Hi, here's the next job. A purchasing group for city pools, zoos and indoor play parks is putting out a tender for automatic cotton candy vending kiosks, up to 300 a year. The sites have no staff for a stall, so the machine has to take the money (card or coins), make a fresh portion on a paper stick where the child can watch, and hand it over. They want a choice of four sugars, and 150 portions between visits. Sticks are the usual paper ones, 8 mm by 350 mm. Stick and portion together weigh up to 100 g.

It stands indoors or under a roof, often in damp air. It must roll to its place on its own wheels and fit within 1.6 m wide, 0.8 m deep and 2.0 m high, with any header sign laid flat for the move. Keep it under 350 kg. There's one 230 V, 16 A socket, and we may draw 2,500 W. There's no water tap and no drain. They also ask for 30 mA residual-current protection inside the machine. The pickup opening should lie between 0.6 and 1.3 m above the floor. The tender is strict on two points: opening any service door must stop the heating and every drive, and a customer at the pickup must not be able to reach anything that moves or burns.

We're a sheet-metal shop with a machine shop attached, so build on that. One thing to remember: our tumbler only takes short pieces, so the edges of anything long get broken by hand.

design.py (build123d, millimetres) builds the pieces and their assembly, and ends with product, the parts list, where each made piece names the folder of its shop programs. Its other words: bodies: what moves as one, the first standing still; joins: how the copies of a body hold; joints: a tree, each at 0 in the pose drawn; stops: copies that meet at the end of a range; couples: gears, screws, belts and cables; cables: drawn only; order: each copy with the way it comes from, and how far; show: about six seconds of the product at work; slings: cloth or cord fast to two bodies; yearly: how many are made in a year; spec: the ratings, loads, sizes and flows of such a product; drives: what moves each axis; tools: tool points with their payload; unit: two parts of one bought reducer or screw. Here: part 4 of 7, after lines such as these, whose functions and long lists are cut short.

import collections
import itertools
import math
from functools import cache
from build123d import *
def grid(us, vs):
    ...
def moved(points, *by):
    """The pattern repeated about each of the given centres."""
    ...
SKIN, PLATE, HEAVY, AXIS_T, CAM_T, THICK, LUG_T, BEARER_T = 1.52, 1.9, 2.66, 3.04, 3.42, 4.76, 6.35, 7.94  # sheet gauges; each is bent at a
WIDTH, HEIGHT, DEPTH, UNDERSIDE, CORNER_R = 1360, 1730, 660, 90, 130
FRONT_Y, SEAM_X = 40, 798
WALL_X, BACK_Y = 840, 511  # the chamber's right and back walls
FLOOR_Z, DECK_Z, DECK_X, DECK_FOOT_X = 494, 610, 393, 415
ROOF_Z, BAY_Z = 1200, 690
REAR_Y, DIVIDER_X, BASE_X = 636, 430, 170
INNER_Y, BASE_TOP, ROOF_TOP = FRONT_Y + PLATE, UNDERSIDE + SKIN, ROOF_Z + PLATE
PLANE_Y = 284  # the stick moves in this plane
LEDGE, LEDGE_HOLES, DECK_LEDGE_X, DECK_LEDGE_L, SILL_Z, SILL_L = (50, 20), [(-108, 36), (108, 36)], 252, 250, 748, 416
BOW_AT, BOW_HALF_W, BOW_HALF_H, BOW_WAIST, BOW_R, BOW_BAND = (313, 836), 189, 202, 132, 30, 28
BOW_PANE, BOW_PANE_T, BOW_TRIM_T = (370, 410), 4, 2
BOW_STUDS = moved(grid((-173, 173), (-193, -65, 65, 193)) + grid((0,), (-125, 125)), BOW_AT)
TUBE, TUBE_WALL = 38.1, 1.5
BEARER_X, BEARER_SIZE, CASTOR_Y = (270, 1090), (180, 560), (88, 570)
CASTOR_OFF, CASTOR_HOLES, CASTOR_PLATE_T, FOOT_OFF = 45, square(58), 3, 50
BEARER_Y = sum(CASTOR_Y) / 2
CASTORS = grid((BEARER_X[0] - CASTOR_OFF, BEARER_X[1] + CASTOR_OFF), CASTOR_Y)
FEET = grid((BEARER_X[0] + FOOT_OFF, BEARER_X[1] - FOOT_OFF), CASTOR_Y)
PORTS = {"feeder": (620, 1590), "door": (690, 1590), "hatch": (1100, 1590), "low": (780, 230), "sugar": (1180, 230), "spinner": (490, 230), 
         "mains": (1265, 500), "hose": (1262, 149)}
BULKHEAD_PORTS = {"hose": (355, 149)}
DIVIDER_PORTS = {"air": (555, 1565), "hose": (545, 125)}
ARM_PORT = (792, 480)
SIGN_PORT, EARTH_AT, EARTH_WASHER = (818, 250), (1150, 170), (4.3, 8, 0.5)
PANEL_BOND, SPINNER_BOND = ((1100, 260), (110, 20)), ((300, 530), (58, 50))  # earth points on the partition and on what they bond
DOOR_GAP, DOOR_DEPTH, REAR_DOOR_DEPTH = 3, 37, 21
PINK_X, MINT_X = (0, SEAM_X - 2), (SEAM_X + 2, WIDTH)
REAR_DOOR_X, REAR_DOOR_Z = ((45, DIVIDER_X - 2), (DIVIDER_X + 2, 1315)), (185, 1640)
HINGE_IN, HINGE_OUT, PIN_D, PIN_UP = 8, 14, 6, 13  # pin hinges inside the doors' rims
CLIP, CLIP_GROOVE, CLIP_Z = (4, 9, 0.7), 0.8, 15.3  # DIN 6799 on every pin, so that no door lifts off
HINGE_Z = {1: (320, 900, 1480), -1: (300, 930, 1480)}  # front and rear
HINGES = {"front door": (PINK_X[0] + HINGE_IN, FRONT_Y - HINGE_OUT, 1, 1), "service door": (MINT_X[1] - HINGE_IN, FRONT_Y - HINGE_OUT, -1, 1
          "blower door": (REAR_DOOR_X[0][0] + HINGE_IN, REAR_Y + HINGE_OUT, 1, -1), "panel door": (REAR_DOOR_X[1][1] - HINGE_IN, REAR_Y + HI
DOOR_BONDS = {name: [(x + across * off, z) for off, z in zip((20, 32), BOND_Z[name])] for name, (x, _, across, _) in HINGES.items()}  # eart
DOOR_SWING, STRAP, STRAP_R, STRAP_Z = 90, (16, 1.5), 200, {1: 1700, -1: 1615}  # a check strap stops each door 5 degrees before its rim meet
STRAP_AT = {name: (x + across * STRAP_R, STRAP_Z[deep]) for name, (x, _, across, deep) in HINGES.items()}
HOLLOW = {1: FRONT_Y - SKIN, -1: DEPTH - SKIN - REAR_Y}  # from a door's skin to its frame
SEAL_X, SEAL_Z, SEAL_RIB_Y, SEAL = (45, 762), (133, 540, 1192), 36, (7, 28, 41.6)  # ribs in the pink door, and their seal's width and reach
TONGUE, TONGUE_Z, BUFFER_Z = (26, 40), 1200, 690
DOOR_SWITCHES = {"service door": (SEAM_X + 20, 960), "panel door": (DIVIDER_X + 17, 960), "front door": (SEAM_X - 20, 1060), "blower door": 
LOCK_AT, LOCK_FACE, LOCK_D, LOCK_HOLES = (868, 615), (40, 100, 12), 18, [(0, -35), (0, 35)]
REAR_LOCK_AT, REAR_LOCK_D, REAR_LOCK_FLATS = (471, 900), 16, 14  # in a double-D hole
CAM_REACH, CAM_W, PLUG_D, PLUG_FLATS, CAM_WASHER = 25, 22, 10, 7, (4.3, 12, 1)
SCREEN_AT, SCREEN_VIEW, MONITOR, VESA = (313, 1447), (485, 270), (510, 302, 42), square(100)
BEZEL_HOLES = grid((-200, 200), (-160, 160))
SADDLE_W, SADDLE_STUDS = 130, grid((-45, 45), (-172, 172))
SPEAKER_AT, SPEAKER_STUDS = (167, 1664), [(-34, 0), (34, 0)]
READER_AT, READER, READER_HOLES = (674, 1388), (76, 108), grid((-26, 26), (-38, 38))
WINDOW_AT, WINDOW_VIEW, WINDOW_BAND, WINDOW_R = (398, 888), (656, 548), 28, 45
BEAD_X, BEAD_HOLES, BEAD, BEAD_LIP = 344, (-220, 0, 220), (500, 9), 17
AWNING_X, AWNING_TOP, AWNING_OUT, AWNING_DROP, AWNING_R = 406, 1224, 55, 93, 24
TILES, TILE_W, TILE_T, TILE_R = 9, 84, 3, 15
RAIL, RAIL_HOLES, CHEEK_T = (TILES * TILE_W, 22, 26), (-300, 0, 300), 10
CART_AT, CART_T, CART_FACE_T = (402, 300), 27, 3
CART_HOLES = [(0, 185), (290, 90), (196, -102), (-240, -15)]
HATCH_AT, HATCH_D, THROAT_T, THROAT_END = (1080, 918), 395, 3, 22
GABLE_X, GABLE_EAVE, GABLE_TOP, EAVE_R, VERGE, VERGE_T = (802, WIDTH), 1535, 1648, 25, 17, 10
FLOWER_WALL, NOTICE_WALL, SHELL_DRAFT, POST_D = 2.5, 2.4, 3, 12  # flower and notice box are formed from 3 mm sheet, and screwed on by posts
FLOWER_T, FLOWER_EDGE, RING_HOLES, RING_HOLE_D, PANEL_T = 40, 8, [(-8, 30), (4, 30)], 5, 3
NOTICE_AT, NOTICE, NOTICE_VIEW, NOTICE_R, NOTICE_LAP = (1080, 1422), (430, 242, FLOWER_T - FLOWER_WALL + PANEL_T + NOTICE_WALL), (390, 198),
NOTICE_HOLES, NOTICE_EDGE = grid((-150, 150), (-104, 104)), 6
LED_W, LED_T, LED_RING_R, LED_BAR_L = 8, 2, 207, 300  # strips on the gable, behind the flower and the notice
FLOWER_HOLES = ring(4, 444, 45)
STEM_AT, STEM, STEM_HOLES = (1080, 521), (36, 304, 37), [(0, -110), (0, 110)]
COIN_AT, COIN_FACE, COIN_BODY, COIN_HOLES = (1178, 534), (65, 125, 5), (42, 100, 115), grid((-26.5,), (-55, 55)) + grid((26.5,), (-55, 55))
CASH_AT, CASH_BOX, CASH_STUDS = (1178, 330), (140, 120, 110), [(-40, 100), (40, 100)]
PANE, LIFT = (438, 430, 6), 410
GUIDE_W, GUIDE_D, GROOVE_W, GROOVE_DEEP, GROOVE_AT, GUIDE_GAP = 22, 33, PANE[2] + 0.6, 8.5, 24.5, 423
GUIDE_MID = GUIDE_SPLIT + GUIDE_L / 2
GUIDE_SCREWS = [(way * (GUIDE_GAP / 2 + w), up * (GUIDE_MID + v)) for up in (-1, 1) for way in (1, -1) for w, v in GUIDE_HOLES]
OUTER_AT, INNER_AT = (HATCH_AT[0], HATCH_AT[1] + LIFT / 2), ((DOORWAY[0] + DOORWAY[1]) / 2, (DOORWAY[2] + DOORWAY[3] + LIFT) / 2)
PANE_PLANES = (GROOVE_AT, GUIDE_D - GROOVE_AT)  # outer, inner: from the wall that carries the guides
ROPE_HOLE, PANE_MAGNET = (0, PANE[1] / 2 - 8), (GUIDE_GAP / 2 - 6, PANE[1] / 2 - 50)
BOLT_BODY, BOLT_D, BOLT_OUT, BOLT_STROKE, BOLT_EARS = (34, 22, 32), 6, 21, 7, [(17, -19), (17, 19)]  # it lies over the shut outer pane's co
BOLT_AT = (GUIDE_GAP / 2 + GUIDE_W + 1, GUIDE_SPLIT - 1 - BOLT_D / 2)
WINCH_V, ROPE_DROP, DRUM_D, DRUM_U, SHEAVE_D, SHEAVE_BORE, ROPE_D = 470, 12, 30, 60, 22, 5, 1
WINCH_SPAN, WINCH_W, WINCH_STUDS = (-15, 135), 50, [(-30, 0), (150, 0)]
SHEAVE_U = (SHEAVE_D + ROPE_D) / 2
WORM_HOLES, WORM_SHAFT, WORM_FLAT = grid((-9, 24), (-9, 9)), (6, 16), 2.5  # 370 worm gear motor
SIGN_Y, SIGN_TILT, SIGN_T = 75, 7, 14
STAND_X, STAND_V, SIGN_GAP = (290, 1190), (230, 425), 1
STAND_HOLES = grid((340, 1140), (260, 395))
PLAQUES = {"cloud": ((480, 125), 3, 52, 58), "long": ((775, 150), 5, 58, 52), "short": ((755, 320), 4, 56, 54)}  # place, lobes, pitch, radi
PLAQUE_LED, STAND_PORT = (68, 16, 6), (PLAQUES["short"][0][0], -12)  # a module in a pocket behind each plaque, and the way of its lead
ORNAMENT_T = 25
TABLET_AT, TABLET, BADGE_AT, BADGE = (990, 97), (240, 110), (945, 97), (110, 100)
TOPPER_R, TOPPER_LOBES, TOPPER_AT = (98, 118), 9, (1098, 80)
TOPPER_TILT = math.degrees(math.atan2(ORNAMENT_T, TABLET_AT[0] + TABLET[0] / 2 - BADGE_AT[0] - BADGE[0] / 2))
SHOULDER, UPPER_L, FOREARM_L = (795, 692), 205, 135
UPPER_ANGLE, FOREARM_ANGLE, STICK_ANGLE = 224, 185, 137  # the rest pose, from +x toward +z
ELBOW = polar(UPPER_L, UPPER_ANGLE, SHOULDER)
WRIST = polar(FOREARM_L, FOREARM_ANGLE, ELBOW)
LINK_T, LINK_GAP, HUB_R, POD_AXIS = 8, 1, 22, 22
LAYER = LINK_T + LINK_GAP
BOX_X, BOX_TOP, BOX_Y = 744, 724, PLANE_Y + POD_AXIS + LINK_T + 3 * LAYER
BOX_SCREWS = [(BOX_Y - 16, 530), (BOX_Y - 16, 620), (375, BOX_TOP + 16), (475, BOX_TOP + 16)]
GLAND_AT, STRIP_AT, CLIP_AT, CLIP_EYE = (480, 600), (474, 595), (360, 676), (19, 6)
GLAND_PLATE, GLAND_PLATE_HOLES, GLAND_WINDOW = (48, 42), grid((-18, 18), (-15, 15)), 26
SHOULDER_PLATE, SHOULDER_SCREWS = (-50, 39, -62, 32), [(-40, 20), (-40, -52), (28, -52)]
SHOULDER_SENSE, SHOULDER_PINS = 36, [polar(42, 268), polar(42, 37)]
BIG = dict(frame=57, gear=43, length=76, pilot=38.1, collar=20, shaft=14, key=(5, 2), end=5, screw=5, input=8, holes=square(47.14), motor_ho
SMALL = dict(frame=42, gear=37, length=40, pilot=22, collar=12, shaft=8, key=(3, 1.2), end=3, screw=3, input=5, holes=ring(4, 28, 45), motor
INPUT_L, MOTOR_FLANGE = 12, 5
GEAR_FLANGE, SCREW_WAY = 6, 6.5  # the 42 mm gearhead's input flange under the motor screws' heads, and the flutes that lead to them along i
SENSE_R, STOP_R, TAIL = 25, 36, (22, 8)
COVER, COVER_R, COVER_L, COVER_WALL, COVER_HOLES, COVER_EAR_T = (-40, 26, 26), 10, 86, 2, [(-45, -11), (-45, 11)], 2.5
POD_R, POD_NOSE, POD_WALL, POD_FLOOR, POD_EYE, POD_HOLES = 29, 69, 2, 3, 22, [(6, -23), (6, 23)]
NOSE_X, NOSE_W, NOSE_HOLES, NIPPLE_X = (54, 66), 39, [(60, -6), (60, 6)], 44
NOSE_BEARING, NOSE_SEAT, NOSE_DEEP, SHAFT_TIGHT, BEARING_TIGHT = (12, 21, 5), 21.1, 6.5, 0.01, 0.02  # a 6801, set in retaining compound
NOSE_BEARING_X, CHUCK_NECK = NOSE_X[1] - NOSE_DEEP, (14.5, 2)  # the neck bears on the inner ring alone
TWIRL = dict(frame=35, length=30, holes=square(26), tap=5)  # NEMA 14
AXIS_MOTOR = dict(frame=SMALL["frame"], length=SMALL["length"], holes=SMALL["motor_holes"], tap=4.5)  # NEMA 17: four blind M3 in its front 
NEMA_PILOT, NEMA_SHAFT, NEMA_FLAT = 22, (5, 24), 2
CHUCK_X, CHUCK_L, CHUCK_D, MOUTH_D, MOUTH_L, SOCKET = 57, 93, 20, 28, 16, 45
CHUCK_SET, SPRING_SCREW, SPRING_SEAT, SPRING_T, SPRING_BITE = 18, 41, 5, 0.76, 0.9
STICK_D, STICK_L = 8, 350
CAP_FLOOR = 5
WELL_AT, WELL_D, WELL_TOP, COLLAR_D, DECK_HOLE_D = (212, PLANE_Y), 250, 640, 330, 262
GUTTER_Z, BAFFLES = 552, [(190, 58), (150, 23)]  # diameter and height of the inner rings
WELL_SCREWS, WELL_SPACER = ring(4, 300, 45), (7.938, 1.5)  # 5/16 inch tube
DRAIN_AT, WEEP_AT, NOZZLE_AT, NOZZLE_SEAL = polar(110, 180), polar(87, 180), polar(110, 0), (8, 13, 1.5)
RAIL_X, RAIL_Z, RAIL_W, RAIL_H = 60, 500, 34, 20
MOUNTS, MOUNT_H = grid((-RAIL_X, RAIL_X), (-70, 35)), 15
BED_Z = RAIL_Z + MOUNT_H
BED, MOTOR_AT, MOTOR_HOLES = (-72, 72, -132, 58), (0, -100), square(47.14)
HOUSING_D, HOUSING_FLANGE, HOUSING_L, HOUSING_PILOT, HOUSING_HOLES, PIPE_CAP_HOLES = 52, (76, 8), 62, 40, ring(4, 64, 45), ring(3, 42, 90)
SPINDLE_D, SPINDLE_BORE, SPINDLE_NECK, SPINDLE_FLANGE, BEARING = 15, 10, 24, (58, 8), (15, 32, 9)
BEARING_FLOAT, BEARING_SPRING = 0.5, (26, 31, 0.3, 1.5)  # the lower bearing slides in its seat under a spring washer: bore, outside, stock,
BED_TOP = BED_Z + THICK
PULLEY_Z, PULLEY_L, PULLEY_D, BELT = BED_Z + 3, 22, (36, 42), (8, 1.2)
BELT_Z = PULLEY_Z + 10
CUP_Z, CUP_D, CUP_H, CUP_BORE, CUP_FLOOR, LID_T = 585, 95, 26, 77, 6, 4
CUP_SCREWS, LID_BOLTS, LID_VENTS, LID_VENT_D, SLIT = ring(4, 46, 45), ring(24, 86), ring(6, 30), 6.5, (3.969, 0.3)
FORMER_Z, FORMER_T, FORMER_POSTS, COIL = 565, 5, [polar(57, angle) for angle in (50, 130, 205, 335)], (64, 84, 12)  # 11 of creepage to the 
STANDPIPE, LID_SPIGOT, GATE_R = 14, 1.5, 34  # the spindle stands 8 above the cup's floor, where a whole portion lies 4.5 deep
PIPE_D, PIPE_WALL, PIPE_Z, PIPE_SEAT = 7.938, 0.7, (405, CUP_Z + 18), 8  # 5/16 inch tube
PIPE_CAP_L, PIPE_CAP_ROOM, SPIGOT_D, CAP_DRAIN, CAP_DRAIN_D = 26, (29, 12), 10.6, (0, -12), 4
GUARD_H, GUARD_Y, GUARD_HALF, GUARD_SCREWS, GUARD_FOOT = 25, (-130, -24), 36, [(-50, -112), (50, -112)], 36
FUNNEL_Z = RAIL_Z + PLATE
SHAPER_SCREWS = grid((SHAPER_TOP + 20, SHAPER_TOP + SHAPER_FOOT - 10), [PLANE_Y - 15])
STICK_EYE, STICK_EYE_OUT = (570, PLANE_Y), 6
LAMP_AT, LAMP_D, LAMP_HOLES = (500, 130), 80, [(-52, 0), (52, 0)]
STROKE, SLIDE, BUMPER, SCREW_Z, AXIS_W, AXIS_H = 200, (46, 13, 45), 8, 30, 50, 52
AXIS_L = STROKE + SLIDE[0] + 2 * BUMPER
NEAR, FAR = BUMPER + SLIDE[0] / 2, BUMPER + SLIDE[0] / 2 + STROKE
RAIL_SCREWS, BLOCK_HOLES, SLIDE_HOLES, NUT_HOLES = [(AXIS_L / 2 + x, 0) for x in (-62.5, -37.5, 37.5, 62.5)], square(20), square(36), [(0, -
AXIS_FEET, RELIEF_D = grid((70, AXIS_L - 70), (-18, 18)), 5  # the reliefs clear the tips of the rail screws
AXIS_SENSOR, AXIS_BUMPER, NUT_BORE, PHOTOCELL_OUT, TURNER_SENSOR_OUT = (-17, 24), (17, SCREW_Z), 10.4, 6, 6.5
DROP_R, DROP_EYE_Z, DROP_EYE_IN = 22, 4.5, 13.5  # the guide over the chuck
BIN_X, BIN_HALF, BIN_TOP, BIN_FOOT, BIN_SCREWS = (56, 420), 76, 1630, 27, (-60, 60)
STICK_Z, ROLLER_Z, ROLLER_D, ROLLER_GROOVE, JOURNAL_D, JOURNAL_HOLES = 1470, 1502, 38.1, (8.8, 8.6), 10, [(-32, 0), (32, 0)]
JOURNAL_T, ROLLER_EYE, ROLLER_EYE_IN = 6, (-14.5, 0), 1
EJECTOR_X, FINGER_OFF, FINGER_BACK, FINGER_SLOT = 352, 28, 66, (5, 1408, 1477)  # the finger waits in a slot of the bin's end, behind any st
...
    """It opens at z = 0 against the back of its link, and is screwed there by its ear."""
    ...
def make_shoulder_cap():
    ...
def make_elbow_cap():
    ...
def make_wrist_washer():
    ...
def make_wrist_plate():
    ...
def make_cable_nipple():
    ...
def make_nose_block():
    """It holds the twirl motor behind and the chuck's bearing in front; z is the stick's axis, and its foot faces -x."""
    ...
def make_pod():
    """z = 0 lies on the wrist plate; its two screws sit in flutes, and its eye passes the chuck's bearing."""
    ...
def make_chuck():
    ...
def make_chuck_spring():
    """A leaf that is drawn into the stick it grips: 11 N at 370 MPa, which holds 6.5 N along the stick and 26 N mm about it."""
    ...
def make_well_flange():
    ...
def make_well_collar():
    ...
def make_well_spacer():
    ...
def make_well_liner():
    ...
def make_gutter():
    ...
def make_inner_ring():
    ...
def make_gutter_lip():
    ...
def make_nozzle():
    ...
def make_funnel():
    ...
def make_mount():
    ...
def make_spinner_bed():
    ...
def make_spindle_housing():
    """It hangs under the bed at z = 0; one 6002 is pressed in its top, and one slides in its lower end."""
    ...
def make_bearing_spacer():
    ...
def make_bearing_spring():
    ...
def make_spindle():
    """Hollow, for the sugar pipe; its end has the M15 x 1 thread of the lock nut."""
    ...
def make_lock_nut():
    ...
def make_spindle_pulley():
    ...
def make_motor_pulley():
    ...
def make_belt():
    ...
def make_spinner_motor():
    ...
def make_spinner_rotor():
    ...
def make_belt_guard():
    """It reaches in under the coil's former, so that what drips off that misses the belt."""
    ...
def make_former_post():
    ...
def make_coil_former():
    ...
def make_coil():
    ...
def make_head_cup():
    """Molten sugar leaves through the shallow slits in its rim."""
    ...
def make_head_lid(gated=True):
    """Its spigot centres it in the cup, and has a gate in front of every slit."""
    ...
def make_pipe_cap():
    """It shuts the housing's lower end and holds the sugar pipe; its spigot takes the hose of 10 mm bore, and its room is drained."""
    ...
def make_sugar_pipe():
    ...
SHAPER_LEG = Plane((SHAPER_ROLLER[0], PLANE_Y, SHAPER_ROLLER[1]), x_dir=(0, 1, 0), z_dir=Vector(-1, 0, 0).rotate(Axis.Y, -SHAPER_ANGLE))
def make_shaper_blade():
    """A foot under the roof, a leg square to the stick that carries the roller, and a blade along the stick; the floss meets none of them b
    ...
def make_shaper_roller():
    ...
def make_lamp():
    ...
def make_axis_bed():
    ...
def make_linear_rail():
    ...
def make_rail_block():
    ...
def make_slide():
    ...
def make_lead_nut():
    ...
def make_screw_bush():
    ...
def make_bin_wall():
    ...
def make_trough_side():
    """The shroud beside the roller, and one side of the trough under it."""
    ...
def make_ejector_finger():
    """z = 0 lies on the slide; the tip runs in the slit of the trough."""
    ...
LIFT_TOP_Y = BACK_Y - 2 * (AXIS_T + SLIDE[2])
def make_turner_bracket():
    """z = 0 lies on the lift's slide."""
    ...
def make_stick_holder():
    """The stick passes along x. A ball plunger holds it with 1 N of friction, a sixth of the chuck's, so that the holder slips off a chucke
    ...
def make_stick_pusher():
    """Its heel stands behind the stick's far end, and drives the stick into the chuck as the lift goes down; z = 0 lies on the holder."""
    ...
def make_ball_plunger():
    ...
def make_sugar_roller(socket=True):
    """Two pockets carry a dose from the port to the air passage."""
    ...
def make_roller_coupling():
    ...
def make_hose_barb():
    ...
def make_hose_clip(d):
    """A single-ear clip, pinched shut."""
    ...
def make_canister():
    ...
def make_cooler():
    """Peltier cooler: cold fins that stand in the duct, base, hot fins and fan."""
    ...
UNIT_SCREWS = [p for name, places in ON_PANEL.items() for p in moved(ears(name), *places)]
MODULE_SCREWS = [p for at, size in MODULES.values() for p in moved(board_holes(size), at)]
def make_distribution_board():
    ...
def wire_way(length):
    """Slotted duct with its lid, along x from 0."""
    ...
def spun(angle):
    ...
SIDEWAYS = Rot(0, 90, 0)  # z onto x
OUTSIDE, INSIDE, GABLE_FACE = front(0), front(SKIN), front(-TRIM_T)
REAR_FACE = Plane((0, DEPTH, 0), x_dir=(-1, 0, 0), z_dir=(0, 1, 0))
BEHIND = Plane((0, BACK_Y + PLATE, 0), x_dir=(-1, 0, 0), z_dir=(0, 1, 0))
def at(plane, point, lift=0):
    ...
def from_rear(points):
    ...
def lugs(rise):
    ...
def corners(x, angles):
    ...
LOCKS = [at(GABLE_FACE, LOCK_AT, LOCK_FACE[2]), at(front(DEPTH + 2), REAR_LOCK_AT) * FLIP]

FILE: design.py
CAMS = [lock * Pos(0, 0, -length - CAM_T) * spun(90) for lock, length in zip(LOCKS, (LOCK_L, REAR_LOCK_L))]
HATCHES = [Plane((OUTER_AT[0], SKIN, OUTER_AT[1]), x_dir=(-1, 0, 0), z_dir=(0, 1, 0)).location, at(side(WALL_X + PLATE), INNER_AT)]
PANES = [hatch * Pos(0, -LIFT / 2, plane) for hatch, plane in zip(HATCHES, PANE_PLANES)]
GUIDES = [
    hatch * Pos(0, up * GUIDE_MID) * spun(angle) * Pos(GUIDE_GAP / 2, 0) * turn for hatch, turn in zip(HATCHES, (Location(), Pos(0, 0, GUIDE_D) * FLIP))
    for up in (-1, 1) for angle in (0, 180)]
REEDS = [
    hatch * Pos(GUIDE_GAP / 2, PANE_MAGNET[1] + way * LIFT / 2, plane + off) * Rot(0, -90, 0) for hatch, plane, off in zip(HATCHES, PANE_PLANES, (-11.5, 11.5))
    for way in (-1, 1)]
BOLT = HATCHES[0] * Pos(*BOLT_AT)
STRAPS = [
    Plane((u, y + deep * (HINGE_OUT - HOLLOW[deep]), v), x_dir=(across, 0, 0), z_dir=(0, 0, across * deep)).location
    for (u, v), (_, y, across, deep) in zip(STRAP_AT.values(), HINGES.values())]
# the straps' studs, in each door and then in its frame: sheet, place and thickness
STRAP_STUDS = [
    stud for strap, (name, (*_, deep)) in zip(STRAPS, HINGES.items())
    for stud in ((name.capitalize(), strap * under(front(-SKIN), [(0, 0)])[0], SKIN),
                 ("Front frame" if deep > 0 else "Rear frame", strap * front(HOLLOW[deep] + PLATE).location, PLATE))]
HINGE_CLIPS = [Pos(x, y, z + CLIP_Z) * spun(90 - 90 * across) for x, y, across, deep in HINGES.values() for z in HINGE_Z[deep]]
DOOR_REEDS = [at(front(FRONT_Y), place) if HINGES[name][3] > 0 else at(front(REAR_Y), place) * FLIP for name, place in DOOR_SWITCHES.items()]
DOOR_MAGNETS = [
    at(side(edge - HINGES[name][2] * SKIN), (HINGES[name][1] + 2 * HINGES[name][3], z)) * (FLIP if HINGES[name][2] > 0 else Location())
    for (name, (_, z)), edge in zip(DOOR_SWITCHES.items(), (MINT_X[0], REAR_DOOR_X[1][0], PINK_X[1], REAR_DOOR_X[0][1]))]
DECK_LEDGE = Pos(DECK_LEDGE_X, INNER_Y, DECK_Z - PLATE)
SILL = Plane((WALL_X + PLATE, INNER_AT[0], SILL_Z), x_dir=(0, 1, 0), z_dir=(-1, 0, 0)).location
GLAND_PLATE_AT, CABLE_CLIP = on(side(BOX_X + PLATE), [GLAND_AT, CLIP_AT])
WINCHES = [hatch * Pos(0, WINCH_V, plane + ROPE_DROP) for hatch, plane in zip(HATCHES, PANE_PLANES)]
DRUMS = [winch * Pos(DRUM_U, 0) * FLIP for winch in WINCHES]
SHEAVES = [winch * Pos(SHEAVE_U, 0) * FLIP for winch in WINCHES]
SIGN = Location((0, SIGN_Y, HEIGHT + SIGN_GAP), (SIGN_TILT, 0, 0))
TOPPER = Location((BADGE_AT[0] + BADGE[0] / 2, TOPPER_AT[1], HEIGHT + 2 * ORNAMENT_T), (0, TOPPER_TILT, 0)) * Pos(TOPPER_AT[0] - BADGE_AT[0] - BADGE[0] / 2, 0)

BASE = at(front(BOX_Y), SHOULDER)
UPPER = at(front(BOX_Y - LAYER), SHOULDER) * spun(UPPER_ANGLE)
FOREARM = at(front(BOX_Y - 2 * LAYER), ELBOW) * spun(FOREARM_ANGLE)
HAND = at(front(BOX_Y - 3 * LAYER), WRIST) * spun(STICK_ANGLE)
TIPS = [UPPER * Pos(UPPER_L, 0), FOREARM * Pos(FOREARM_L, 0)]
INPUTS = [BASE * Pos(0, 0, -BIG["gear"]), *(tip * Pos(0, 0, -SMALL["gear"]) for tip in TIPS)]
OUTPUTS = [link_place * Pos(0, 0, -LAYER) for link_place in (UPPER, FOREARM, HAND)]


def on_stick(x):
    """On the stick's axis, with z along it and x toward the customer."""
    return HAND * Pos(x, 0, LINK_T + POD_AXIS) * SIDEWAYS * spun(180)


CHUCK = on_stick(CHUCK_X) * spun(-90)
STICK = on_stick(CHUCK_X + CHUCK_L - SOCKET)

WELL = Pos(*WELL_AT, 0)
SPINNER_MOTOR = WELL * Pos(*MOTOR_AT, BED_Z)
PULLEYS = [WELL * Pos(*centre, BELT_Z - BELT[0] / 2) for centre in ((0, 0), MOTOR_AT)]
BEARINGS_Z = (BED_Z + 3 - BEARING[2], BED_Z - HOUSING_L + BEARING_FLOAT)
SHAPER = SHAPER_LEG.offset(PLATE).location

AXES = [Plane((EJECTOR_X, PLANE_Y + FINGER_OFF, ROOF_TOP + AXIS_T), x_dir=(-1, 0, 0), z_dir=(0, 0, 1)).location,
        at(front(BACK_Y - AXIS_T), (TRAVERSE_X, TRAVERSE_Z)),
        at(front(LIFT_TOP_Y + SLIDE[2]), (TRAVERSE_X + NEAR, STICK_Z + NEAR + LIFT_SPARE)) * spun(-90)]
SLIDES = [axis * Pos(x, 0) for axis, x in zip(AXES, (FAR, NEAR, NEAR + LIFT_SPARE))]
AXIS_MOTORS = [axis * Pos(-AXIS_T, 0, SCREW_Z) * SIDEWAYS for axis in AXES]
LEAD_NUTS = [slide * Pos(-SLIDE[0] / 2, 0, SCREW_Z) * Rot(0, -90, 0) * spun(90) for slide in SLIDES]
FINGER = SLIDES[0] * Pos(0, 0, SLIDE[2])
TURNER_BASE = at(front(LIFT_TOP_Y), (TRAVERSE_X + NEAR, STICK_Z))
TURNER, HOLDER_AT = at(front(TURNER_Y), (HOLDER_X, STICK_Z)), at(front(PLANE_Y), (HOLDER_X, STICK_Z))
ROLLER = at(side(BIN_X[0]), (PLANE_Y, ROLLER_Z)) * spun(90)
JOURNAL = at(side(BIN_X[1] + PLATE), (PLANE_Y, ROLLER_Z))

METERING = Pos(*METER_AT, METER_Z)
SUGAR_ROLLERS = [METERING * place * spun(90) for place in on(front(0), grid(SUGAR_X, [SUGAR_ROLLER_Z]))]
WORMS = [*(drum * Pos(0, 0, -PLATE) for drum in DRUMS), ROLLER * Pos(0, 0, -PLATE), *(roller * Pos(0, 0, -HEAVY) * spun(180) for roller in SUGAR_ROLLERS)]
AIR_DUCT, SUGAR_BLOWER = at(BEHIND, (-DUCT_X, DUCT_Z[0])), at(BEHIND, *from_rear([SUGAR_BLOWER_AT]))
FILTER_SEAT = at(front(BACK_Y), FILTER_AT, PLATE)
HOME_SENSORS = [BASE * Pos(-SHOULDER_SENSE, 0, LINK_T), *(tip * Pos(-SENSE_R, 0, LINK_T) for tip in TIPS), TURNER * Pos(0, TURNER_SENSE, TURNER_SENSOR_OUT)]
PHOTOCELLS = [
    *(axis * under(side(AXIS_L - PHOTOCELL_OUT), [AXIS_SENSOR])[0] for axis in AXES),
    Pos(*DROP_AT, ROOF_TOP) * under(side(DROP_R - DROP_EYE_IN), [(0, DROP_EYE_Z)])[0], *under(JOURNAL, [ROLLER_EYE], -ROLLER_EYE_IN),
    *under(level(ROOF_Z - STICK_EYE_OUT), [STICK_EYE])]
SENSOR_NUTS = [
    place * Pos(0, 0, -back)
    for place, back in zip(HOME_SENSORS + PHOTOCELLS + PHOTOCELLS[-1:],
                           [LINK_T] * 3 + [TURNER_SENSOR_OUT] + [PHOTOCELL_OUT + AXIS_T] * 3 + [DROP_EYE_IN, JOURNAL_T + ROLLER_EYE_IN]
                           + [STICK_EYE_OUT + PLATE, STICK_EYE_OUT - 2.5])]
COOLERS = [AIR_DUCT * Pos(-DUCT[0] / 2, z, DUCT[1] / 2) * Rot(0, -90, 0) for z in COOLER_Z]
PANEL_FACE = PANEL_PLANE.offset(PLATE)
BOARD_FACE = PANEL_PLANE.offset(BOARD_POST)
INLET = at(front(REAR_Y), INLET_AT) * FLIP
CROSS_WAY_U = WAY_U[0] + WAY[0] / 2
CROSS_WAY_L, SHORT_WAY_L = WAY_U[1] - WAY_U[0] - WAY[0], WAY_V[2] - WAY_V[1] - WAY[0]
ROOF_WAY_Y = ROOF_WAY_AT[1] - SHORT_WAY_L + WAY[0] / 2
ROOF_WAYS = [
    Plane((*start, HEIGHT - SKIN), x_dir=along, z_dir=(0, 0, -1)).location
    for start, along in ((ROOF_WAY_AT, (0, -1, 0)), ((ROOF_WAY_AT[0] - WAY[0] / 2, ROOF_WAY_Y), (-1, 0, 0)))]
# self-clinching nuts by thread and sheet; each sits on the face away from its screw's head
CLINCHED = {
    3: {"Rear frame": on(front(REAR_Y - PLATE), moved(INLET_HOLES, INLET_AT)),
        "Air duct": [place for frame in COOLERS for place in under(frame, COOLER_HOLES, -SKIN)], "Electrical plate": under(PANEL_PLANE, MODULE_SCREWS)},
    4: {"Base plate": under(level(UNDERSIDE), meter_feet()), "Deck": under(WELL, WELL_SCREWS, DECK_Z - PLATE), "Arm box": under(BASE, SHOULDER_SCREWS, -PLATE),
        "Partition": under(front(BACK_Y + PLATE), SCREWED_FROM_FRONT) + on(front(BACK_Y), SCREWED_FROM_REAR),
        "Bulkhead": on(side(WALL_X + PLATE), SCREWED_FROM_CHAMBER) + under(side(WALL_X), SCREWED_FROM_BAY),
        "Chamber roof": under(level(ROOF_Z), SCREWED_FROM_ABOVE) + on(level(ROOF_TOP), SHAPER_SCREWS),
        "Bay roof": on(level(ROOF_TOP), moved(ears("Hand sensor"), HAND_AT)), "Electrical plate": under(PANEL_PLANE, UNIT_SCREWS),
        "Deck ledge": under(DECK_LEDGE, LEDGE_HOLES, -PLATE), "Pane sill": under(SILL, LEDGE_HOLES, -PLATE)},
    5: {"Meter stand": [METERING * place for place in under(front(HEAVY), METER_BOLTS)]}}
# earth studs with their sheet and its thickness
EARTH_STUDS = [
    *(("Partition", place, PLATE) for place in under(front(BACK_Y), [EARTH_AT, PANEL_BOND[0]]) + on(front(BACK_Y + PLATE), SPINNER_BOND[:1])),
    ("Electrical plate", at(PANEL_PLANE, PANEL_BOND[1]), PLATE),
    *(stud for name, (*_, deep) in HINGES.items()
      for stud in (
          ("Front frame", at(front(INNER_Y), DOOR_BONDS[name][0]), PLATE) if deep > 0 else (
              "Rear frame", at(front(REAR_Y - PLATE), DOOR_BONDS[name][0]) * FLIP, PLATE),
          (name.capitalize(), at(OUTSIDE, DOOR_BONDS[name][1]) * FLIP if deep > 0 else at(front(DEPTH), DOOR_BONDS[name][1]), SKIN)))]

EARTH_FACES = [*(place * Pos(0, 0, t) for _, place, t in EARTH_STUDS), at(WELL, SPINNER_BOND[1], BED_TOP)]
NOZZLE = at(WELL, NOZZLE_AT, GUTTER_Z + 0.8 * NOZZLE_SEAL[2])
BARBS = [METERING * Pos(way * METER[0] / 2, -METER[1] / 2, AIR_Z) * Rot(0, way * 90, 0) for way in (-1, 1)]
AIR_LINE = (METER_AT[1] - METER[1] / 2, METER_Z + AIR_Z)
PUMP_BARBS = [(PUMP_AT[0] + u, BACK_Y - PUMP_BARB[1], PUMP_AT[1] - 24) for u in (-PUMP_BARB[0], PUMP_BARB[0])]

if __name__ == "__main__":
    frame_lug, door_lug, hinge_pin, corner_strip, tongue = make_frame_lug(), make_door_lug(), make_hinge_pin(), make_corner_strip(), make_tongue()
    castor_fork, castor_wheel, foot = make_castor_fork(), make_castor_wheel(), make_levelling_foot()
    bearer, base_tube, grommet = make_bearer(), make_base_tube(), make_grommet()
    tile, cheek, bead, lock_cam, spinner_rail = make_tile(), make_awning_cheek(), make_glazing_bead(), make_lock_cam(), make_spinner_rail()
    pane, guide, drum, sheave, reed, axle = make_pane(), make_pane_guide(), make_drum(), make_sheave(), make_reed_switch(), make_shoulder_screw()
    worm_motor, worm_shaft, sensor, motor_cover, mount, post = make_worm_motor(), make_worm_shaft(), make_sensor(), make_motor_cover(), make_mount(), make_former_post()
    gearhead, gear_output, pinion, joint_rotor = make_gearhead(SMALL), make_gear_output(SMALL), make_pinion(SMALL), rotor(SMALL, SMALL["input"], INPUT_L)
    bed, rail, rail_block, slide, lead_nut, bush = make_axis_bed(), make_linear_rail(), make_rail_block(), make_slide(), make_lead_nut(), make_screw_bush()
    axis_motor, lead_screw, bin_wall = stepper(AXIS_MOTOR), rotor(AXIS_MOTOR, 8, AXIS_L + 2 * AXIS_T + 2), make_bin_wall()
    sugar_roller, canister, barb, cooler, distribution = make_sugar_roller(), make_canister(), make_hose_barb(), make_cooler(), make_distribution_board()
    long_way, cross_way, short_way, well_spacer = wire_way(PANEL[1]), wire_way(CROSS_WAY_L), wire_way(SHORT_WAY_L), make_well_spacer()
    hinge_clip, upright_rib, cross_rib, front_strap, rear_strap = make_hinge_clip(), make_upright_rib(), make_cross_rib(), check_strap(1), check_strap(-1)
    trim_post, plaque_led, trough_side, coupling = make_trim_post(), led(*PLAQUE_LED), make_trough_side(), make_roller_coupling()
    tiles = [Pos(AWNING_X + (k - (TILES - 1) / 2) * TILE_W, 0, AWNING_TOP) for k in range(TILES)]
    assembly = Compound(children=[
        Location() * make_left_shell(),  # Left shell-1
        Location() * make_right_shell(),  # Right shell-1
        Pos(0, 0, UNDERSIDE) * make_base_plate(),  # Base plate-1
        *[Pos(x, BEARER_Y, UNDERSIDE - BEARER_T) * spun(angle) * bearer for x, angle in zip(BEARER_X, (0, 180))],  # Bearer
        *[Pos(CORNER_R, y, BASE_TOP + TUBE / 2) * base_tube for y in (INNER_Y + TUBE / 2, REAR_Y - PLATE - TUBE / 2)],  # Base tube
        front(INNER_Y).location * make_front_frame(),  # Front frame-1
        front(REAR_Y).location * make_rear_frame(),  # Rear frame-1
        front(BACK_Y + PLATE).location * make_partition(),  # Partition-1
        side(WALL_X).location * make_bulkhead(),  # Bulkhead-1
        side(DIVIDER_X).location * make_divider(),  # Divider-1
        Location() * make_deck(),  # Deck-1
        DECK_LEDGE * make_deck_ledge(),  # Deck ledge-1
        SILL * make_pane_sill(),  # Pane sill-1
        *[place * fix("Ledge screw") for place in on(level(DECK_Z), DECK_SCREWS) + under(side(WALL_X), SILL_SCREWS)],  # Ledge screw
        Pos(0, 0, ROOF_Z) * make_chamber_roof(),  # Chamber roof-1
        Pos(0, 0, BAY_Z) * make_bay_floor(),  # Bay floor-1
        Pos(0, 0, ROOF_Z) * make_bay_roof(),  # Bay roof-1
        *[Pos(WELL_AT[0] + x, 0, RAIL_Z) * spinner_rail for x in (-RAIL_X, RAIL_X)],  # Spinner rail
        WELL * Pos(*DRAIN_AT, RAIL_Z) * make_funnel_ring(),  # Funnel ring-1
        *[place * frame_lug for place in lugs(0)],  # Frame lug
        *[Pos(x, y, z) * hinge_pin for x, y, _, deep in HINGES.values() for z in HINGE_Z[deep]],  # Hinge pin
        *[place * door_lug for place in lugs(LUG_T + 2)],  # Door lug
        *[place * hinge_clip for place in HINGE_CLIPS],  # Hinge clip
        *[place * front_strap for place in STRAPS[:2]],  # Front check strap
        *[place * rear_strap for place in STRAPS[2:]],  # Rear check strap
        *[place * fix("Strap stud") for _, place, _ in STRAP_STUDS],  # Strap stud
        *[place * Pos(0, 0, t + STRAP[1]) * fix("Strap nut") for _, place, t in STRAP_STUDS],  # Strap nut
        *[Pos(x, y, 0) * castor_fork for x, y in CASTORS],  # Castor
        *[Pos(x, y, 0) * castor_wheel for x, y in CASTORS],  # Castor wheel
        *[place * fix("Castor screw") for place in under(level(UNDERSIDE - BEARER_T - CASTOR_PLATE_T), moved(CASTOR_HOLES, *CASTORS))],  # Castor screw
        *[Pos(x, y, 0) * foot for x, y in FEET],  # Levelling foot
        *[place * fix("Foot lock nut") for place in under(level(UNDERSIDE - BEARER_T), FEET)],  # Foot lock nut
        *[place * grommet for place in on(front(BACK_Y + PLATE), PORTS.values()) + on(side(WALL_X), BULKHEAD_PORTS.values()) + on(side(DIVIDER_X), DIVIDER_PORTS.values()) + on(level(FLOOR_Z - PLATE), [ARM_PORT])],  # Grommet
        *[place * make_gland(12) for place in on(level(ROOF_TOP), SMALL_PORTS)],  # Sensor gland
        *[place * make_gland_nut(12) for place in under(level(ROOF_Z), SMALL_PORTS)],  # Sensor gland nut
        at(side(SKIN), BOW_AT) * make_bow_pane(),  # Side pane-1
        side(SKIN + BOW_PANE_T).location * make_bow_frame(),  # Side pane frame-1
        side(-BOW_TRIM_T).location * make_bow_trim(),  # Side trim-1
        *[place * fix("Pane stud") for place in on(side(0), BOW_STUDS)],  # Pane stud
        *[place * fix("Pane nut") for place in on(side(SKIN + BOW_PANE_T + PLATE), BOW_STUDS)],  # Pane nut
        *[place * buffer(10, DOOR_GAP) for place in under(front(FRONT_Y), [(SEAM_X, BUFFER_Z)]) + on(front(REAR_Y), [(DIVIDER_X, BUFFER_Z)])],  # Door buffer
        *[place * reed for place in DOOR_REEDS],  # Door switch
        *[place * reed for place in DOOR_MAGNETS],  # Door magnet
        *[place * fix("Earth stud") for _, place, _ in EARTH_STUDS],  # Earth stud
        *[face * race(*EARTH_WASHER) for face in EARTH_FACES],  # Earth washer
        *[face * Pos(0, 0, EARTH_WASHER[2]) * fix("Earth nut") for face in EARTH_FACES[:-1]],  # Earth nut
        EARTH_FACES[-1] * Pos(0, 0, EARTH_WASHER[2]) * fix("Earth screw"),  # Earth screw-1
        *[place * fix("Clinch nut M3") for places in CLINCHED[3].values() for place in places],  # Clinch nut M3
        *[place * fix("Clinch nut M4") for places in CLINCHED[4].values() for place in places],  # Clinch nut M4
        *[place * fix("Clinch nut M5") for places in CLINCHED[5].values() for place in places],  # Clinch nut M5

        OUTSIDE.location * make_front_door(),  # Front door-1
        *[place * corner_strip for place in corners(CORNER_R, (90, 180))],  # Pink corner strip
        *[side(x).location * upright_rib for x in SEAL_X],  # Upright rib
        *[Pos(0, 0, z) * cross_rib for z in SEAL_Z],  # Cross rib
        Location() * make_door_seal(),  # Door seal-1
        *[place * tongue for place in on(front(DOOR_DEPTH + HEAVY), [(SEAM_X - 4, TONGUE_Z)]) + under(front(REAR_Y + DOOR_GAP - HEAVY), [(DIVIDER_X - 4, TONGUE_Z)])],  # Tongue
        at(OUTSIDE, SCREEN_AT) * make_bezel(),  # Bezel-1
        *[place * fix("Bezel screw") for place in under(INSIDE, moved(BEZEL_HOLES, SCREEN_AT))],  # Bezel screw
        at(INSIDE, SCREEN_AT) * make_monitor(),  # Touchscreen-1
        at(INSIDE, SCREEN_AT) * make_saddle(),  # Screen saddle-1
        *[place * fix("Monitor screw, thread lock") for place in under(front(SKIN + MONITOR[2] + PLATE), moved(VESA, SCREEN_AT))],  # Monitor screw, thread lock
        *[place * fix("Saddle stud") for place in under(OUTSIDE, moved(SADDLE_STUDS, SCREEN_AT))],  # Saddle stud
        *[place * fix("Saddle nut") for place in under(front(SKIN + PLATE), moved(SADDLE_STUDS, SCREEN_AT))],  # Saddle nut
        at(INSIDE, SPEAKER_AT) * make_speaker(),  # Speaker-1
        *[place * fix("Speaker stud") for place in under(OUTSIDE, moved(SPEAKER_STUDS, SPEAKER_AT))],  # Speaker stud
        *[place * fix("Speaker nut") for place in under(front(SKIN + EAR_T), moved(SPEAKER_STUDS, SPEAKER_AT))],  # Speaker nut
        at(OUTSIDE, READER_AT) * make_reader_back(),  # Card reader back-1
        at(OUTSIDE, READER_AT) * make_reader(),  # Card reader-1
        at(OUTSIDE, READER_AT) * make_reader_screen(),  # Card reader screen-1
        *[place * fix("Reader screw") for place in under(INSIDE, moved(READER_HOLES, READER_AT))],  # Reader screw
        at(OUTSIDE, WINDOW_AT) * make_window_frame(),  # Window frame-1
        at(INSIDE, WINDOW_AT) * make_glass(),  # Window glass-1
        *[at(INSIDE, WINDOW_AT) * spun(angle) * Pos(BEAD_X, 0) * bead for angle in (0, 180)],  # Glazing bead
        *[place * fix("Bead screw") for place in under(front(SKIN + BEAD[1]), BEAD_SCREWS)],  # Bead screw
        at(OUTSIDE, (AWNING_X, RAIL_Z_MID)) * make_awning_rail(),  # Awning rail-1
        *[place * fix("Awning screw") for place in under(INSIDE, AWNING_SCREWS)],  # Awning screw
        *[at(side(AWNING_X + x), (0, AWNING_TOP)) * cheek for x in (-RAIL[0] / 2, RAIL[0] / 2 - CHEEK_T)],  # Awning cheek
        tiles[0] * tile,  # Mint tile-1
        tiles[1] * tile,  # Orange tile-1
        tiles[2] * tile,  # Magenta tile-1
        tiles[3] * tile,  # Yellow tile-1
        tiles[4] * tile,  # White tile-1
        tiles[5] * tile,  # Violet tile-1
        tiles[6] * tile,  # Green tile-1
        tiles[7] * tile,  # Pink tile-1
        tiles[8] * tile,  # Blue tile-1
        at(OUTSIDE, CART_AT) * make_cart_wall(),  # Cart wall-1
        at(OUTSIDE, CART_AT, CART_T) * make_cart_face(),  # Cart face-1
        *[place * fix("Cart screw") for place in under(INSIDE, moved(CART_HOLES, CART_AT))],  # Cart screw

        OUTSIDE.location * make_service_door(),  # Service door-1
        *[place * corner_strip for place in corners(WIDTH - CORNER_R, (0, -90))],  # Mint corner strip
        OUTSIDE.location * make_gable(),  # Gable face-1
        at(OUTSIDE, (sum(GABLE_X) / 2, GABLE_TOP)) * make_verge(),  # Gable verge-1
        at(GABLE_FACE, NOTICE_AT) * make_notice_box(),  # Notice box-1
        at(GABLE_FACE, NOTICE_AT, FLOWER_T - FLOWER_WALL) * make_notice_panel(),  # Notice panel-1
        *[place * fix("Notice screw") for place in under(INSIDE, moved(NOTICE_HOLES, NOTICE_AT))],  # Notice screw
        at(GABLE_FACE, HATCH_AT) * make_flower(),  # Flower-1
        *[place * trim_post for place in on(GABLE_FACE, moved(NOTICE_HOLES, NOTICE_AT) + moved(FLOWER_HOLES, HATCH_AT))],  # Trim post
        at(GABLE_FACE, HATCH_AT) * make_flower_ring(),  # Flower ring-1
        at(GABLE_FACE, HATCH_AT) * hoop(2 * LED_RING_R - LED_W, LED_T, LED_W),  # Flower lamp-1
        at(GABLE_FACE, NOTICE_AT) * led(LED_BAR_L, LED_W, LED_T),  # Notice lamp-1
        *[place * fix("Flower screw") for place in under(INSIDE, moved(FLOWER_HOLES, HATCH_AT))],  # Flower screw
        at(front(THROAT_END), HATCH_AT) * make_throat(),  # Throat-1
        at(GABLE_FACE, HATCH_AT, FLOWER_T) * make_throat_lip(),  # Throat lip-1
        at(GABLE_FACE, STEM_AT) * make_stem(),  # Stem-1
        *[place * fix("Stem screw") for place in under(INSIDE, moved(STEM_HOLES, STEM_AT))],  # Stem screw
        LOCKS[0] * make_lock(),  # Service lock-1
        LOCKS[0] * spun(90) * lock_plug(LOCK_L),  # Service lock plug-1
        *[place * fix("Lock screw") for place in under(INSIDE, moved(LOCK_HOLES, LOCK_AT))],  # Lock screw
        *[place * lock_cam for place in CAMS],  # Lock cam
        *[place * FLIP * race(*CAM_WASHER) for place in CAMS],  # Cam washer
        *[place * FLIP * Pos(0, 0, CAM_WASHER[2]) * fix("Cam screw") for place in CAMS],  # Cam screw
        at(GABLE_FACE, COIN_AT) * make_coin_acceptor(),  # Coin acceptor-1
        *[place * make_coach_bolt() for place in on(GABLE_FACE, moved(COIN_HOLES, COIN_AT), COIN_FACE[2])],  # Coin bolt
        *[place * fix("Coin nut") for place in under(INSIDE, moved(COIN_HOLES, COIN_AT))],  # Coin nut
        Pos(CASH_AT[0], SKIN, CASH_AT[1]) * Rot(0, 180, 0) * make_cash_box(),  # Cash box-1
        *[place * fix("Cash box stud") for place in under(OUTSIDE, moved(CASH_STUDS, CASH_AT))],  # Cash box stud
        *[place * fix("Cash box nut") for place in under(front(2 * SKIN), moved(CASH_STUDS, CASH_AT))],  # Cash box nut

        *[place * pane for place in PANES],  # Hatch pane
        *[place * Pos(*PANE_MAGNET, -2) * peg(6, 4) for place in PANES],  # Pane magnet
        *[place * guide for place in GUIDES],  # Pane guide
        *[place * fix("Outer guide screw") for place in on(HATCHES[0], GUIDE_SCREWS, GUIDE_D)],  # Outer guide screw
        *[place * fix("Inner guide screw") for place in on(HATCHES[1], GUIDE_SCREWS, GUIDE_D)],  # Inner guide screw
        *[place * reed for place in REEDS],  # Pane limit switch
        BOLT * make_pane_bolt(),  # Pane bolt-1
        BOLT * make_bolt_plunger(),  # Pane bolt plunger-1
        *[place * fix("Bolt stud") for place in on(BOLT, BOLT_EARS, -SKIN)],  # Bolt stud
        *[place * fix("Bolt nut") for place in on(BOLT, BOLT_EARS, EAR_T)],  # Bolt nut
        HATCHES[0] * Pos(0, WINCH_V) * make_outer_winch_bracket(),  # Outer winch bracket-1
        HATCHES[1] * Pos(0, WINCH_V) * make_inner_winch_bracket(),  # Inner winch bracket-1
        *[place * fix("Winch stud") for hatch, t in zip(HATCHES, (SKIN, PLATE)) for place in on(hatch, moved(WINCH_STUDS, (0, WINCH_V)), -t)],  # Winch stud
        *[place * fix("Winch nut") for hatch in HATCHES for place in on(hatch, moved(WINCH_STUDS, (0, WINCH_V)), PLATE)],  # Winch nut
        *[place * worm_motor for place in WORMS[:2]],  # Winch motor
        *[place * worm_shaft for place in WORMS[:2]],  # Winch motor shaft
        *[place * fix("Worm motor screw, thread lock") for motor in WORMS[:3] for place in on(motor, WORM_HOLES, PLATE)],  # Worm motor screw, thread lock
        *[place * drum for place in DRUMS],  # Rope drum
        *[place * Pos(WORM_FLAT + 5, 0, 5.5) * SIDEWAYS * fix("Drum set screw") for place in DRUMS],  # Drum set screw
        *[place * sheave for place in SHEAVES],  # Rope sheave
        *[place * axle for place in (*SHEAVES, SHAPER)],  # Shoulder screw
        *[place * Pos(0, 0, -PLATE) * FLIP * fix("Axle nut") for place in (*SHEAVES, SHAPER)],  # Axle nut

        REAR_FACE.location * make_blower_door(),  # Blower door-1
        REAR_FACE.location * make_panel_door(),  # Panel door-1
        LOCKS[1] * make_rear_lock(),  # Rear lock-1
        LOCKS[1] * spun(90) * lock_plug(REAR_LOCK_L),  # Rear lock plug-1
        at(front(DEPTH - SKIN), REAR_LOCK_AT) * fix("Rear lock nut"),  # Rear lock nut-1

        SIGN * make_sign_board(),  # Sign board-1
        SIGN * make_sign_stand(),  # Sign stand-1
        *[place * fix("Stand screw") for place in under(SIGN, STAND_HOLES, -SKIN)],  # Stand screw
        at(SIGN, PLAQUES["cloud"][0], SIGN_T) * make_cloud_plaque(),  # Cloud plaque-1
        at(SIGN, PLAQUES["long"][0], SIGN_T) * make_long_plaque(),  # Long plaque-1
        at(SIGN, PLAQUES["short"][0], SIGN_T) * make_short_plaque(),  # Short plaque-1
        *[place * fix("Plaque screw") for place in under(SIGN, plaque_screws())],  # Plaque screw
        *[place * plaque_led for place in on(SIGN, PLAQUES_AT, SIGN_T)],  # Plaque lamp
        at(level(HEIGHT), TABLET_AT) * make_tablet(),  # Tablet ornament-1
        at(level(HEIGHT + ORNAMENT_T), BADGE_AT) * make_badge(),  # Badge ornament-1
        TOPPER * make_topper(),  # Topper-1

        Location() * make_arm_box(),  # Arm box-1
        *[place * fix("Box screw") for place in under(side(WALL_X - PLATE), BOX_SCREWS)],  # Box screw
        GLAND_PLATE_AT * make_gland_plate(),  # Gland plate-1
        *[place * fix("Gland plate screw") for place in under(GLAND_PLATE_AT, GLAND_PLATE_HOLES, -PLATE)],  # Gland plate screw
        CABLE_CLIP * make_cable_clip(),  # Cable clip-1
        CABLE_CLIP * Pos(0, 0, -PLATE) * FLIP * fix("Clip screw"),  # Clip screw-1
        CABLE_CLIP * Pos(0, 0, 1.5) * fix("Clip nut"),  # Clip nut-1
        *[place * make_gland(16) for place in (GLAND_PLATE_AT * FLIP, *under(level(HEIGHT - SKIN), [SIGN_PORT]))],  # Cable gland
        *[place * make_gland_nut(16) for place in (GLAND_PLATE_AT * Pos(0, 0, HEAVY), at(level(HEIGHT), SIGN_PORT))],  # Gland nut
        BASE * make_shoulder_plate(),  # Shoulder plate-1
        *[place * fix("Shoulder plate screw") for place in on(BASE, SHOULDER_SCREWS, LINK_T)],  # Shoulder plate screw
        BASE * make_gearhead(BIG),  # Shoulder gearhead-1
        OUTPUTS[0] * make_gear_output(BIG),  # Shoulder output-1
        INPUTS[0] * make_pinion(BIG),  # Shoulder pinion-1
        INPUTS[0] * make_shoulder_motor(),  # Shoulder motor-1
        INPUTS[0] * rotor(BIG, BIG["input"], INPUT_L),  # Shoulder rotor-1
        *[place * fix("Shoulder motor screw") for place in under(INPUTS[0], BIG["motor_holes"], -MOTOR_FLANGE)],  # Shoulder motor screw
        *[place * fix("Shoulder gearhead screw") for place in on(BASE, BIG["holes"], LINK_T)],  # Shoulder gearhead screw
        UPPER * make_upper_link(),  # Upper link-1
        UPPER * Pos(0, 0, LINK_T) * make_shoulder_cap(),  # Shoulder cap-1
        UPPER * Pos(0, 0, LINK_T + CAP_FLOOR) * fix("Shoulder cap screw"),  # Shoulder cap screw-1
        TIPS[0] * gearhead,  # Elbow gearhead-1
        OUTPUTS[1] * gear_output,  # Elbow output-1
        INPUTS[1] * pinion,  # Elbow pinion-1
        INPUTS[1] * axis_motor,  # Elbow motor-1
        INPUTS[1] * joint_rotor,  # Elbow rotor-1

        FOREARM * make_forearm(),  # Forearm-1
        FOREARM * Pos(0, 0, LINK_T) * make_elbow_cap(),  # Elbow cap-1
        TIPS[1] * gearhead,  # Wrist gearhead-1
        OUTPUTS[2] * gear_output,  # Wrist output-1
        INPUTS[2] * pinion,  # Wrist pinion-1
        INPUTS[2] * axis_motor,  # Wrist motor-1
        INPUTS[2] * joint_rotor,  # Wrist rotor-1
        *[place * fix("Gearhead screw") for tip in TIPS for place in on(tip, SMALL["holes"], LINK_T)],  # Gearhead screw
        *[place * fix("Joint motor screw") for motor in INPUTS[1:] for place in on(motor, SMALL["motor_holes"], GEAR_FLANGE)],  # Joint motor screw
        *[tip * motor_cover for tip in TIPS],  # Motor cover
        *[place * fix("Cover screw") for tip in TIPS for place in under(tip, COVER_HOLES, -COVER_EAR_T)],  # Cover screw
        *[place * sensor for place in HOME_SENSORS],  # Home sensor
        *[place * peg(4, 2) for place in (UPPER * Pos(SHOULDER_SENSE, 0), FOREARM * Pos(-SENSE_R, 0), HAND * Pos(-SENSE_R, 0), HOLDER_AT * Pos(0, TURNER_SENSE, -HOLDER[2]))],  # Home magnet
        *[place * peg(4, 16) for place in (*on(BASE, SHOULDER_PINS), *(tip * Pos(-STOP_R, 0) for tip in TIPS))],  # Stop pin
        HAND * make_wrist_plate(),  # Wrist plate-1
        HAND * Pos(0, 0, LINK_T) * make_wrist_washer(),  # Wrist washer-1
        *[place * fix("Hub screw") for place in (FOREARM * Pos(0, 0, LINK_T + CAP_FLOOR), HAND * Pos(0, 0, LINK_T + 3))],  # Hub screw
        HAND * Pos(NIPPLE_X, 0) * FLIP * make_cable_nipple(),  # Cable nipple-1
        on_stick(NOSE_X[0]) * make_nose_block(),  # Nose block-1
        *[place * fix("Nose screw") for place in under(HAND, NOSE_HOLES)],  # Nose screw
        on_stick(NOSE_X[0]) * stepper(TWIRL),  # Twirl motor-1
        on_stick(NOSE_X[0]) * spun(90) * rotor(TWIRL, *NEMA_SHAFT, NEMA_FLAT),  # Twirl rotor-1
        *[place * fix("Twirl motor screw") for place in on(on_stick(NOSE_X[1] - 3.5), TWIRL["holes"])],  # Twirl motor screw
        on_stick(NOSE_BEARING_X) * race(14.9, *NOSE_BEARING[1:]),  # Nose bearing outer ring-1
        on_stick(NOSE_BEARING_X) * race(NOSE_BEARING[0], 14.9, NOSE_BEARING[2]),  # Nose bearing inner ring-1
        HAND * Pos(0, 0, LINK_T) * make_pod(),  # Pod-1
        *[place * fix("Pod screw") for place in on(HAND, POD_HOLES, LINK_T + POD_FLOOR)],  # Pod screw
        CHUCK * make_chuck(),  # Chuck-1
        CHUCK * Pos(-NEMA_FLAT - 6, 0, CHUCK_SET) * Rot(0, -90, 0) * fix("Chuck set screw"),  # Chuck set screw-1
        CHUCK * make_chuck_spring(),  # Chuck spring-1
        CHUCK * Pos(SPRING_SEAT + SPRING_T, 0, SPRING_SCREW) * SIDEWAYS * fix("Spring screw"),  # Spring screw-1
        STICK * race(STICK_D - 2, STICK_D, STICK_L),  # Paper stick-1

        WELL * Pos(0, 0, WELL_TOP - SKIN) * make_well_flange(),  # Well flange-1
        WELL * Pos(0, 0, DECK_Z) * make_well_collar(),  # Well collar-1
        *[place * well_spacer for place in on(WELL, WELL_SCREWS, DECK_Z)],  # Well spacer
        WELL * Pos(0, 0, GUTTER_Z) * make_well_liner(),  # Well liner-1
        WELL * Pos(0, 0, GUTTER_Z - SKIN) * make_gutter(),  # Gutter-1
        WELL * Pos(0, 0, GUTTER_Z) * make_inner_ring(),  # Inner ring-1
        WELL * Pos(0, 0, GUTTER_Z) * make_gutter_lip(),  # Gutter lip-1
        *[place * fix("Well screw") for place in on(WELL, WELL_SCREWS, WELL_TOP)],  # Well screw
        NOZZLE * make_nozzle(),  # Mist nozzle-1
        at(WELL, NOZZLE_AT, GUTTER_Z) * race(*NOZZLE_SEAL),  # Nozzle seal-1
        *[place * make_hose_clip(7) for place in (NOZZLE * Pos(0, 0, -15.5), *(Pos(x, y, z - 7) for x, y, z in PUMP_BARBS))],  # Water hose clip
        *[place * make_hose_clip(14) for place in (WELL * Pos(0, 0, PIPE_Z[0] + 6), SUGAR_BLOWER * Pos(*SUGAR_SPOUT) * Rot(90, 0, 0) * Pos(0, 0, 3), *(end * Pos(0, 0, 14) for end in BARBS))],  # Air hose clip
        at(WELL, NOZZLE_AT, GUTTER_Z - SKIN) * FLIP * fix("Nozzle nut"),  # Nozzle nut-1
        at(WELL, DRAIN_AT, FUNNEL_Z + 0.7) * make_funnel(),  # Drain funnel-1
        *[place * mount for place in on(WELL, MOUNTS, RAIL_Z)],  # Rubber mount
        *[place * fix("Mount nut") for place in under(WELL, MOUNTS, RAIL_Z - PLATE) + on(WELL, MOUNTS, BED_TOP)],  # Mount nut
        WELL * Pos(0, 0, BED_Z) * make_spinner_bed(),  # Spinner bed-1
        WELL * Pos(0, 0, BED_Z) * make_spindle_housing(),  # Spindle housing-1
        *[place * fix("Housing screw") for place in on(WELL, HOUSING_HOLES, BED_TOP)],  # Housing screw
        *[WELL * Pos(0, 0, z) * race(20.4, *BEARING[1:]) for z in BEARINGS_Z],  # Spindle bearing outer ring
        *[WELL * Pos(0, 0, z) * race(BEARING[0], 20.4, BEARING[2]) for z in BEARINGS_Z],  # Spindle bearing inner ring
        WELL * Pos(0, 0, BEARINGS_Z[1] + BEARING[2]) * make_bearing_spacer(),  # Bearing spacer-1
        WELL * Pos(0, 0, BEARINGS_Z[1] + BEARING[2]) * make_bearing_spring(),  # Bearing spring-1
        WELL * make_spindle(),  # Spindle-1
        WELL * Pos(0, 0, CUP_Z + STANDPIPE) * bush,  # Pipe seal-1
        WELL * Pos(0, 0, BEARINGS_Z[1]) * make_lock_nut(),  # Lock nut-1
        PULLEYS[0] * make_spindle_pulley(),  # Spindle pulley-1
        PULLEYS[1] * make_motor_pulley(),  # Motor pulley-1
        *[WELL * Pos(x + flat + 6, y, PULLEY_Z + PULLEY_L - 3.5) * SIDEWAYS * fix("Pulley set screw") for (x, y), flat in (((0, 0), SPINDLE_D / 2 - 0.7), (MOTOR_AT, 3.5))],  # Pulley set screw
        PULLEYS[0] * make_belt(),  # Belt-1
        SPINNER_MOTOR * make_spinner_motor(),  # Spinner motor-1
        SPINNER_MOTOR * make_spinner_rotor(),  # Spinner rotor-1
        *[place * fix("Spinner motor screw") for place in on(SPINNER_MOTOR, MOTOR_HOLES, THICK)],  # Spinner motor screw
        WELL * Pos(0, 0, BED_TOP) * make_belt_guard(),  # Belt guard-1
        *[place * fix("Guard screw") for place in on(WELL, GUARD_SCREWS, BED_TOP + SKIN)],  # Guard screw
        *[place * post for place in on(WELL, FORMER_POSTS, BED_TOP)],  # Former post
        WELL * Pos(0, 0, FORMER_Z) * make_coil_former(),  # Coil former-1
        *[place * fix("Former screw") for place in on(WELL, FORMER_POSTS, FORMER_Z + FORMER_T)],  # Former screw
        WELL * Pos(0, 0, FORMER_Z + FORMER_T) * make_coil(),  # Induction coil-1
        WELL * Pos(0, 0, CUP_Z) * make_head_cup(),  # Head cup-1
        *[place * fix("Cup screw") for place in on(WELL, CUP_SCREWS, CUP_Z + CUP_FLOOR)],  # Cup screw
        WELL * Pos(0, 0, CUP_Z + CUP_H) * make_head_lid(),  # Head lid-1
        *[place * fix("Lid bolt") for place in on(WELL, LID_BOLTS, CUP_Z + CUP_H + LID_T)],  # Lid bolt
        WELL * Pos(0, 0, BED_Z - HOUSING_L) * make_pipe_cap(),  # Pipe cap-1
        *[place * fix("Pipe cap screw") for place in under(WELL, PIPE_CAP_HOLES, BED_Z - HOUSING_L - PIPE_CAP_L)],  # Pipe cap screw
        WELL * Pos(0, 0, PIPE_Z[0]) * make_sugar_pipe(),  # Sugar pipe-1
        Location() * make_shaper_blade(),  # Shaper blade-1
        *[place * fix("Shaper screw") for place in under(level(ROOF_Z - PLATE), SHAPER_SCREWS)],  # Shaper screw
        SHAPER * make_shaper_roller(),  # Shaper roller-1
        at(level(ROOF_TOP), LAMP_AT) * make_lamp(),  # Chamber lamp-1
        *[place * fix("Lamp screw") for place in on(level(ROOF_TOP + EAR_T), moved(LAMP_HOLES, LAMP_AT))],  # Lamp screw

        *[axis * bed for axis in AXES],  # Axis bed
        *[axis * rail for axis in AXES],  # Linear rail
        *[place * fix("Rail screw") for axis in AXES for place in on(axis, RAIL_SCREWS, 3.5)],  # Rail screw
        *[place * rail_block for place in SLIDES],  # Rail block
        *[place * slide for place in SLIDES],  # Slide
        *[place * fix("Block screw") for frame in SLIDES for place in on(frame, BLOCK_HOLES, SLIDE[1] + 8.5)],  # Block screw
        *[place * lead_nut for place in LEAD_NUTS],  # Lead nut
        *[place * fix("Lead nut screw") for nut in LEAD_NUTS for place in on(nut, NUT_HOLES, 3.5)],  # Lead nut screw
        *[place * axis_motor for place in AXIS_MOTORS],  # Axis motor
        *[place * lead_screw for place in AXIS_MOTORS],  # Lead screw
        *[place * fix("Axis motor screw") for motor in AXIS_MOTORS for place in on(motor, AXIS_MOTOR["holes"], AXIS_T)],  # Axis motor screw
        *[axis * Pos(AXIS_L + AXIS_T, 0, SCREW_Z) * SIDEWAYS * bush for axis in AXES],  # Screw bush
        *[axis * place * buffer(8, BUMPER) for axis in AXES for place in under(side(0), [AXIS_BUMPER]) + on(side(AXIS_L), [AXIS_BUMPER])],  # Bumper
        *[place * sensor for place in PHOTOCELLS],  # Photocell
        *[place * make_sensor_nut() for place in SENSOR_NUTS],  # Sensor nut
        *[place * fix("Axis screw, thread lock") for axis in AXES[:2] for place in on(axis, AXIS_FEET)],  # Axis screw, thread lock
        *[place * fix("Slide screw, thread lock") for frame, t in zip(SLIDES, (HEAVY, AXIS_T, HEAVY)) for place in on(frame, SLIDE_HOLES, SLIDE[2] + t)],  # Slide screw, thread lock
        FINGER * make_ejector_finger(),  # Ejector finger-1
        TURNER_BASE * make_turner_bracket(),  # Turner bracket-1
        TURNER * stepper(AXIS_MOTOR),  # Turner motor-1
        TURNER * spun(-90) * rotor(AXIS_MOTOR, *NEMA_SHAFT, NEMA_FLAT),  # Turner rotor-1
        *[place * fix("Turner motor screw, thread lock") for place in on(TURNER, AXIS_MOTOR["holes"], HEAVY)],  # Turner motor screw, thread lock
        HOLDER_AT * make_stick_holder(),  # Stick holder-1
        HOLDER_AT * at(front(-NEMA_FLAT - 10), (0, -16)) * fix("Holder set screw"),  # Holder set screw-1
        HOLDER_AT * front(-PLUNGER_AT).location * make_ball_plunger(),  # Ball plunger-1
        HOLDER_AT * Pos(0, 0, HOLDER[1]) * make_stick_pusher(),  # Stick pusher-1
        *[place * fix("Pusher screw") for place in on(HOLDER_AT, PUSHER_HOLES, HOLDER[1] + PLATE)],  # Pusher screw
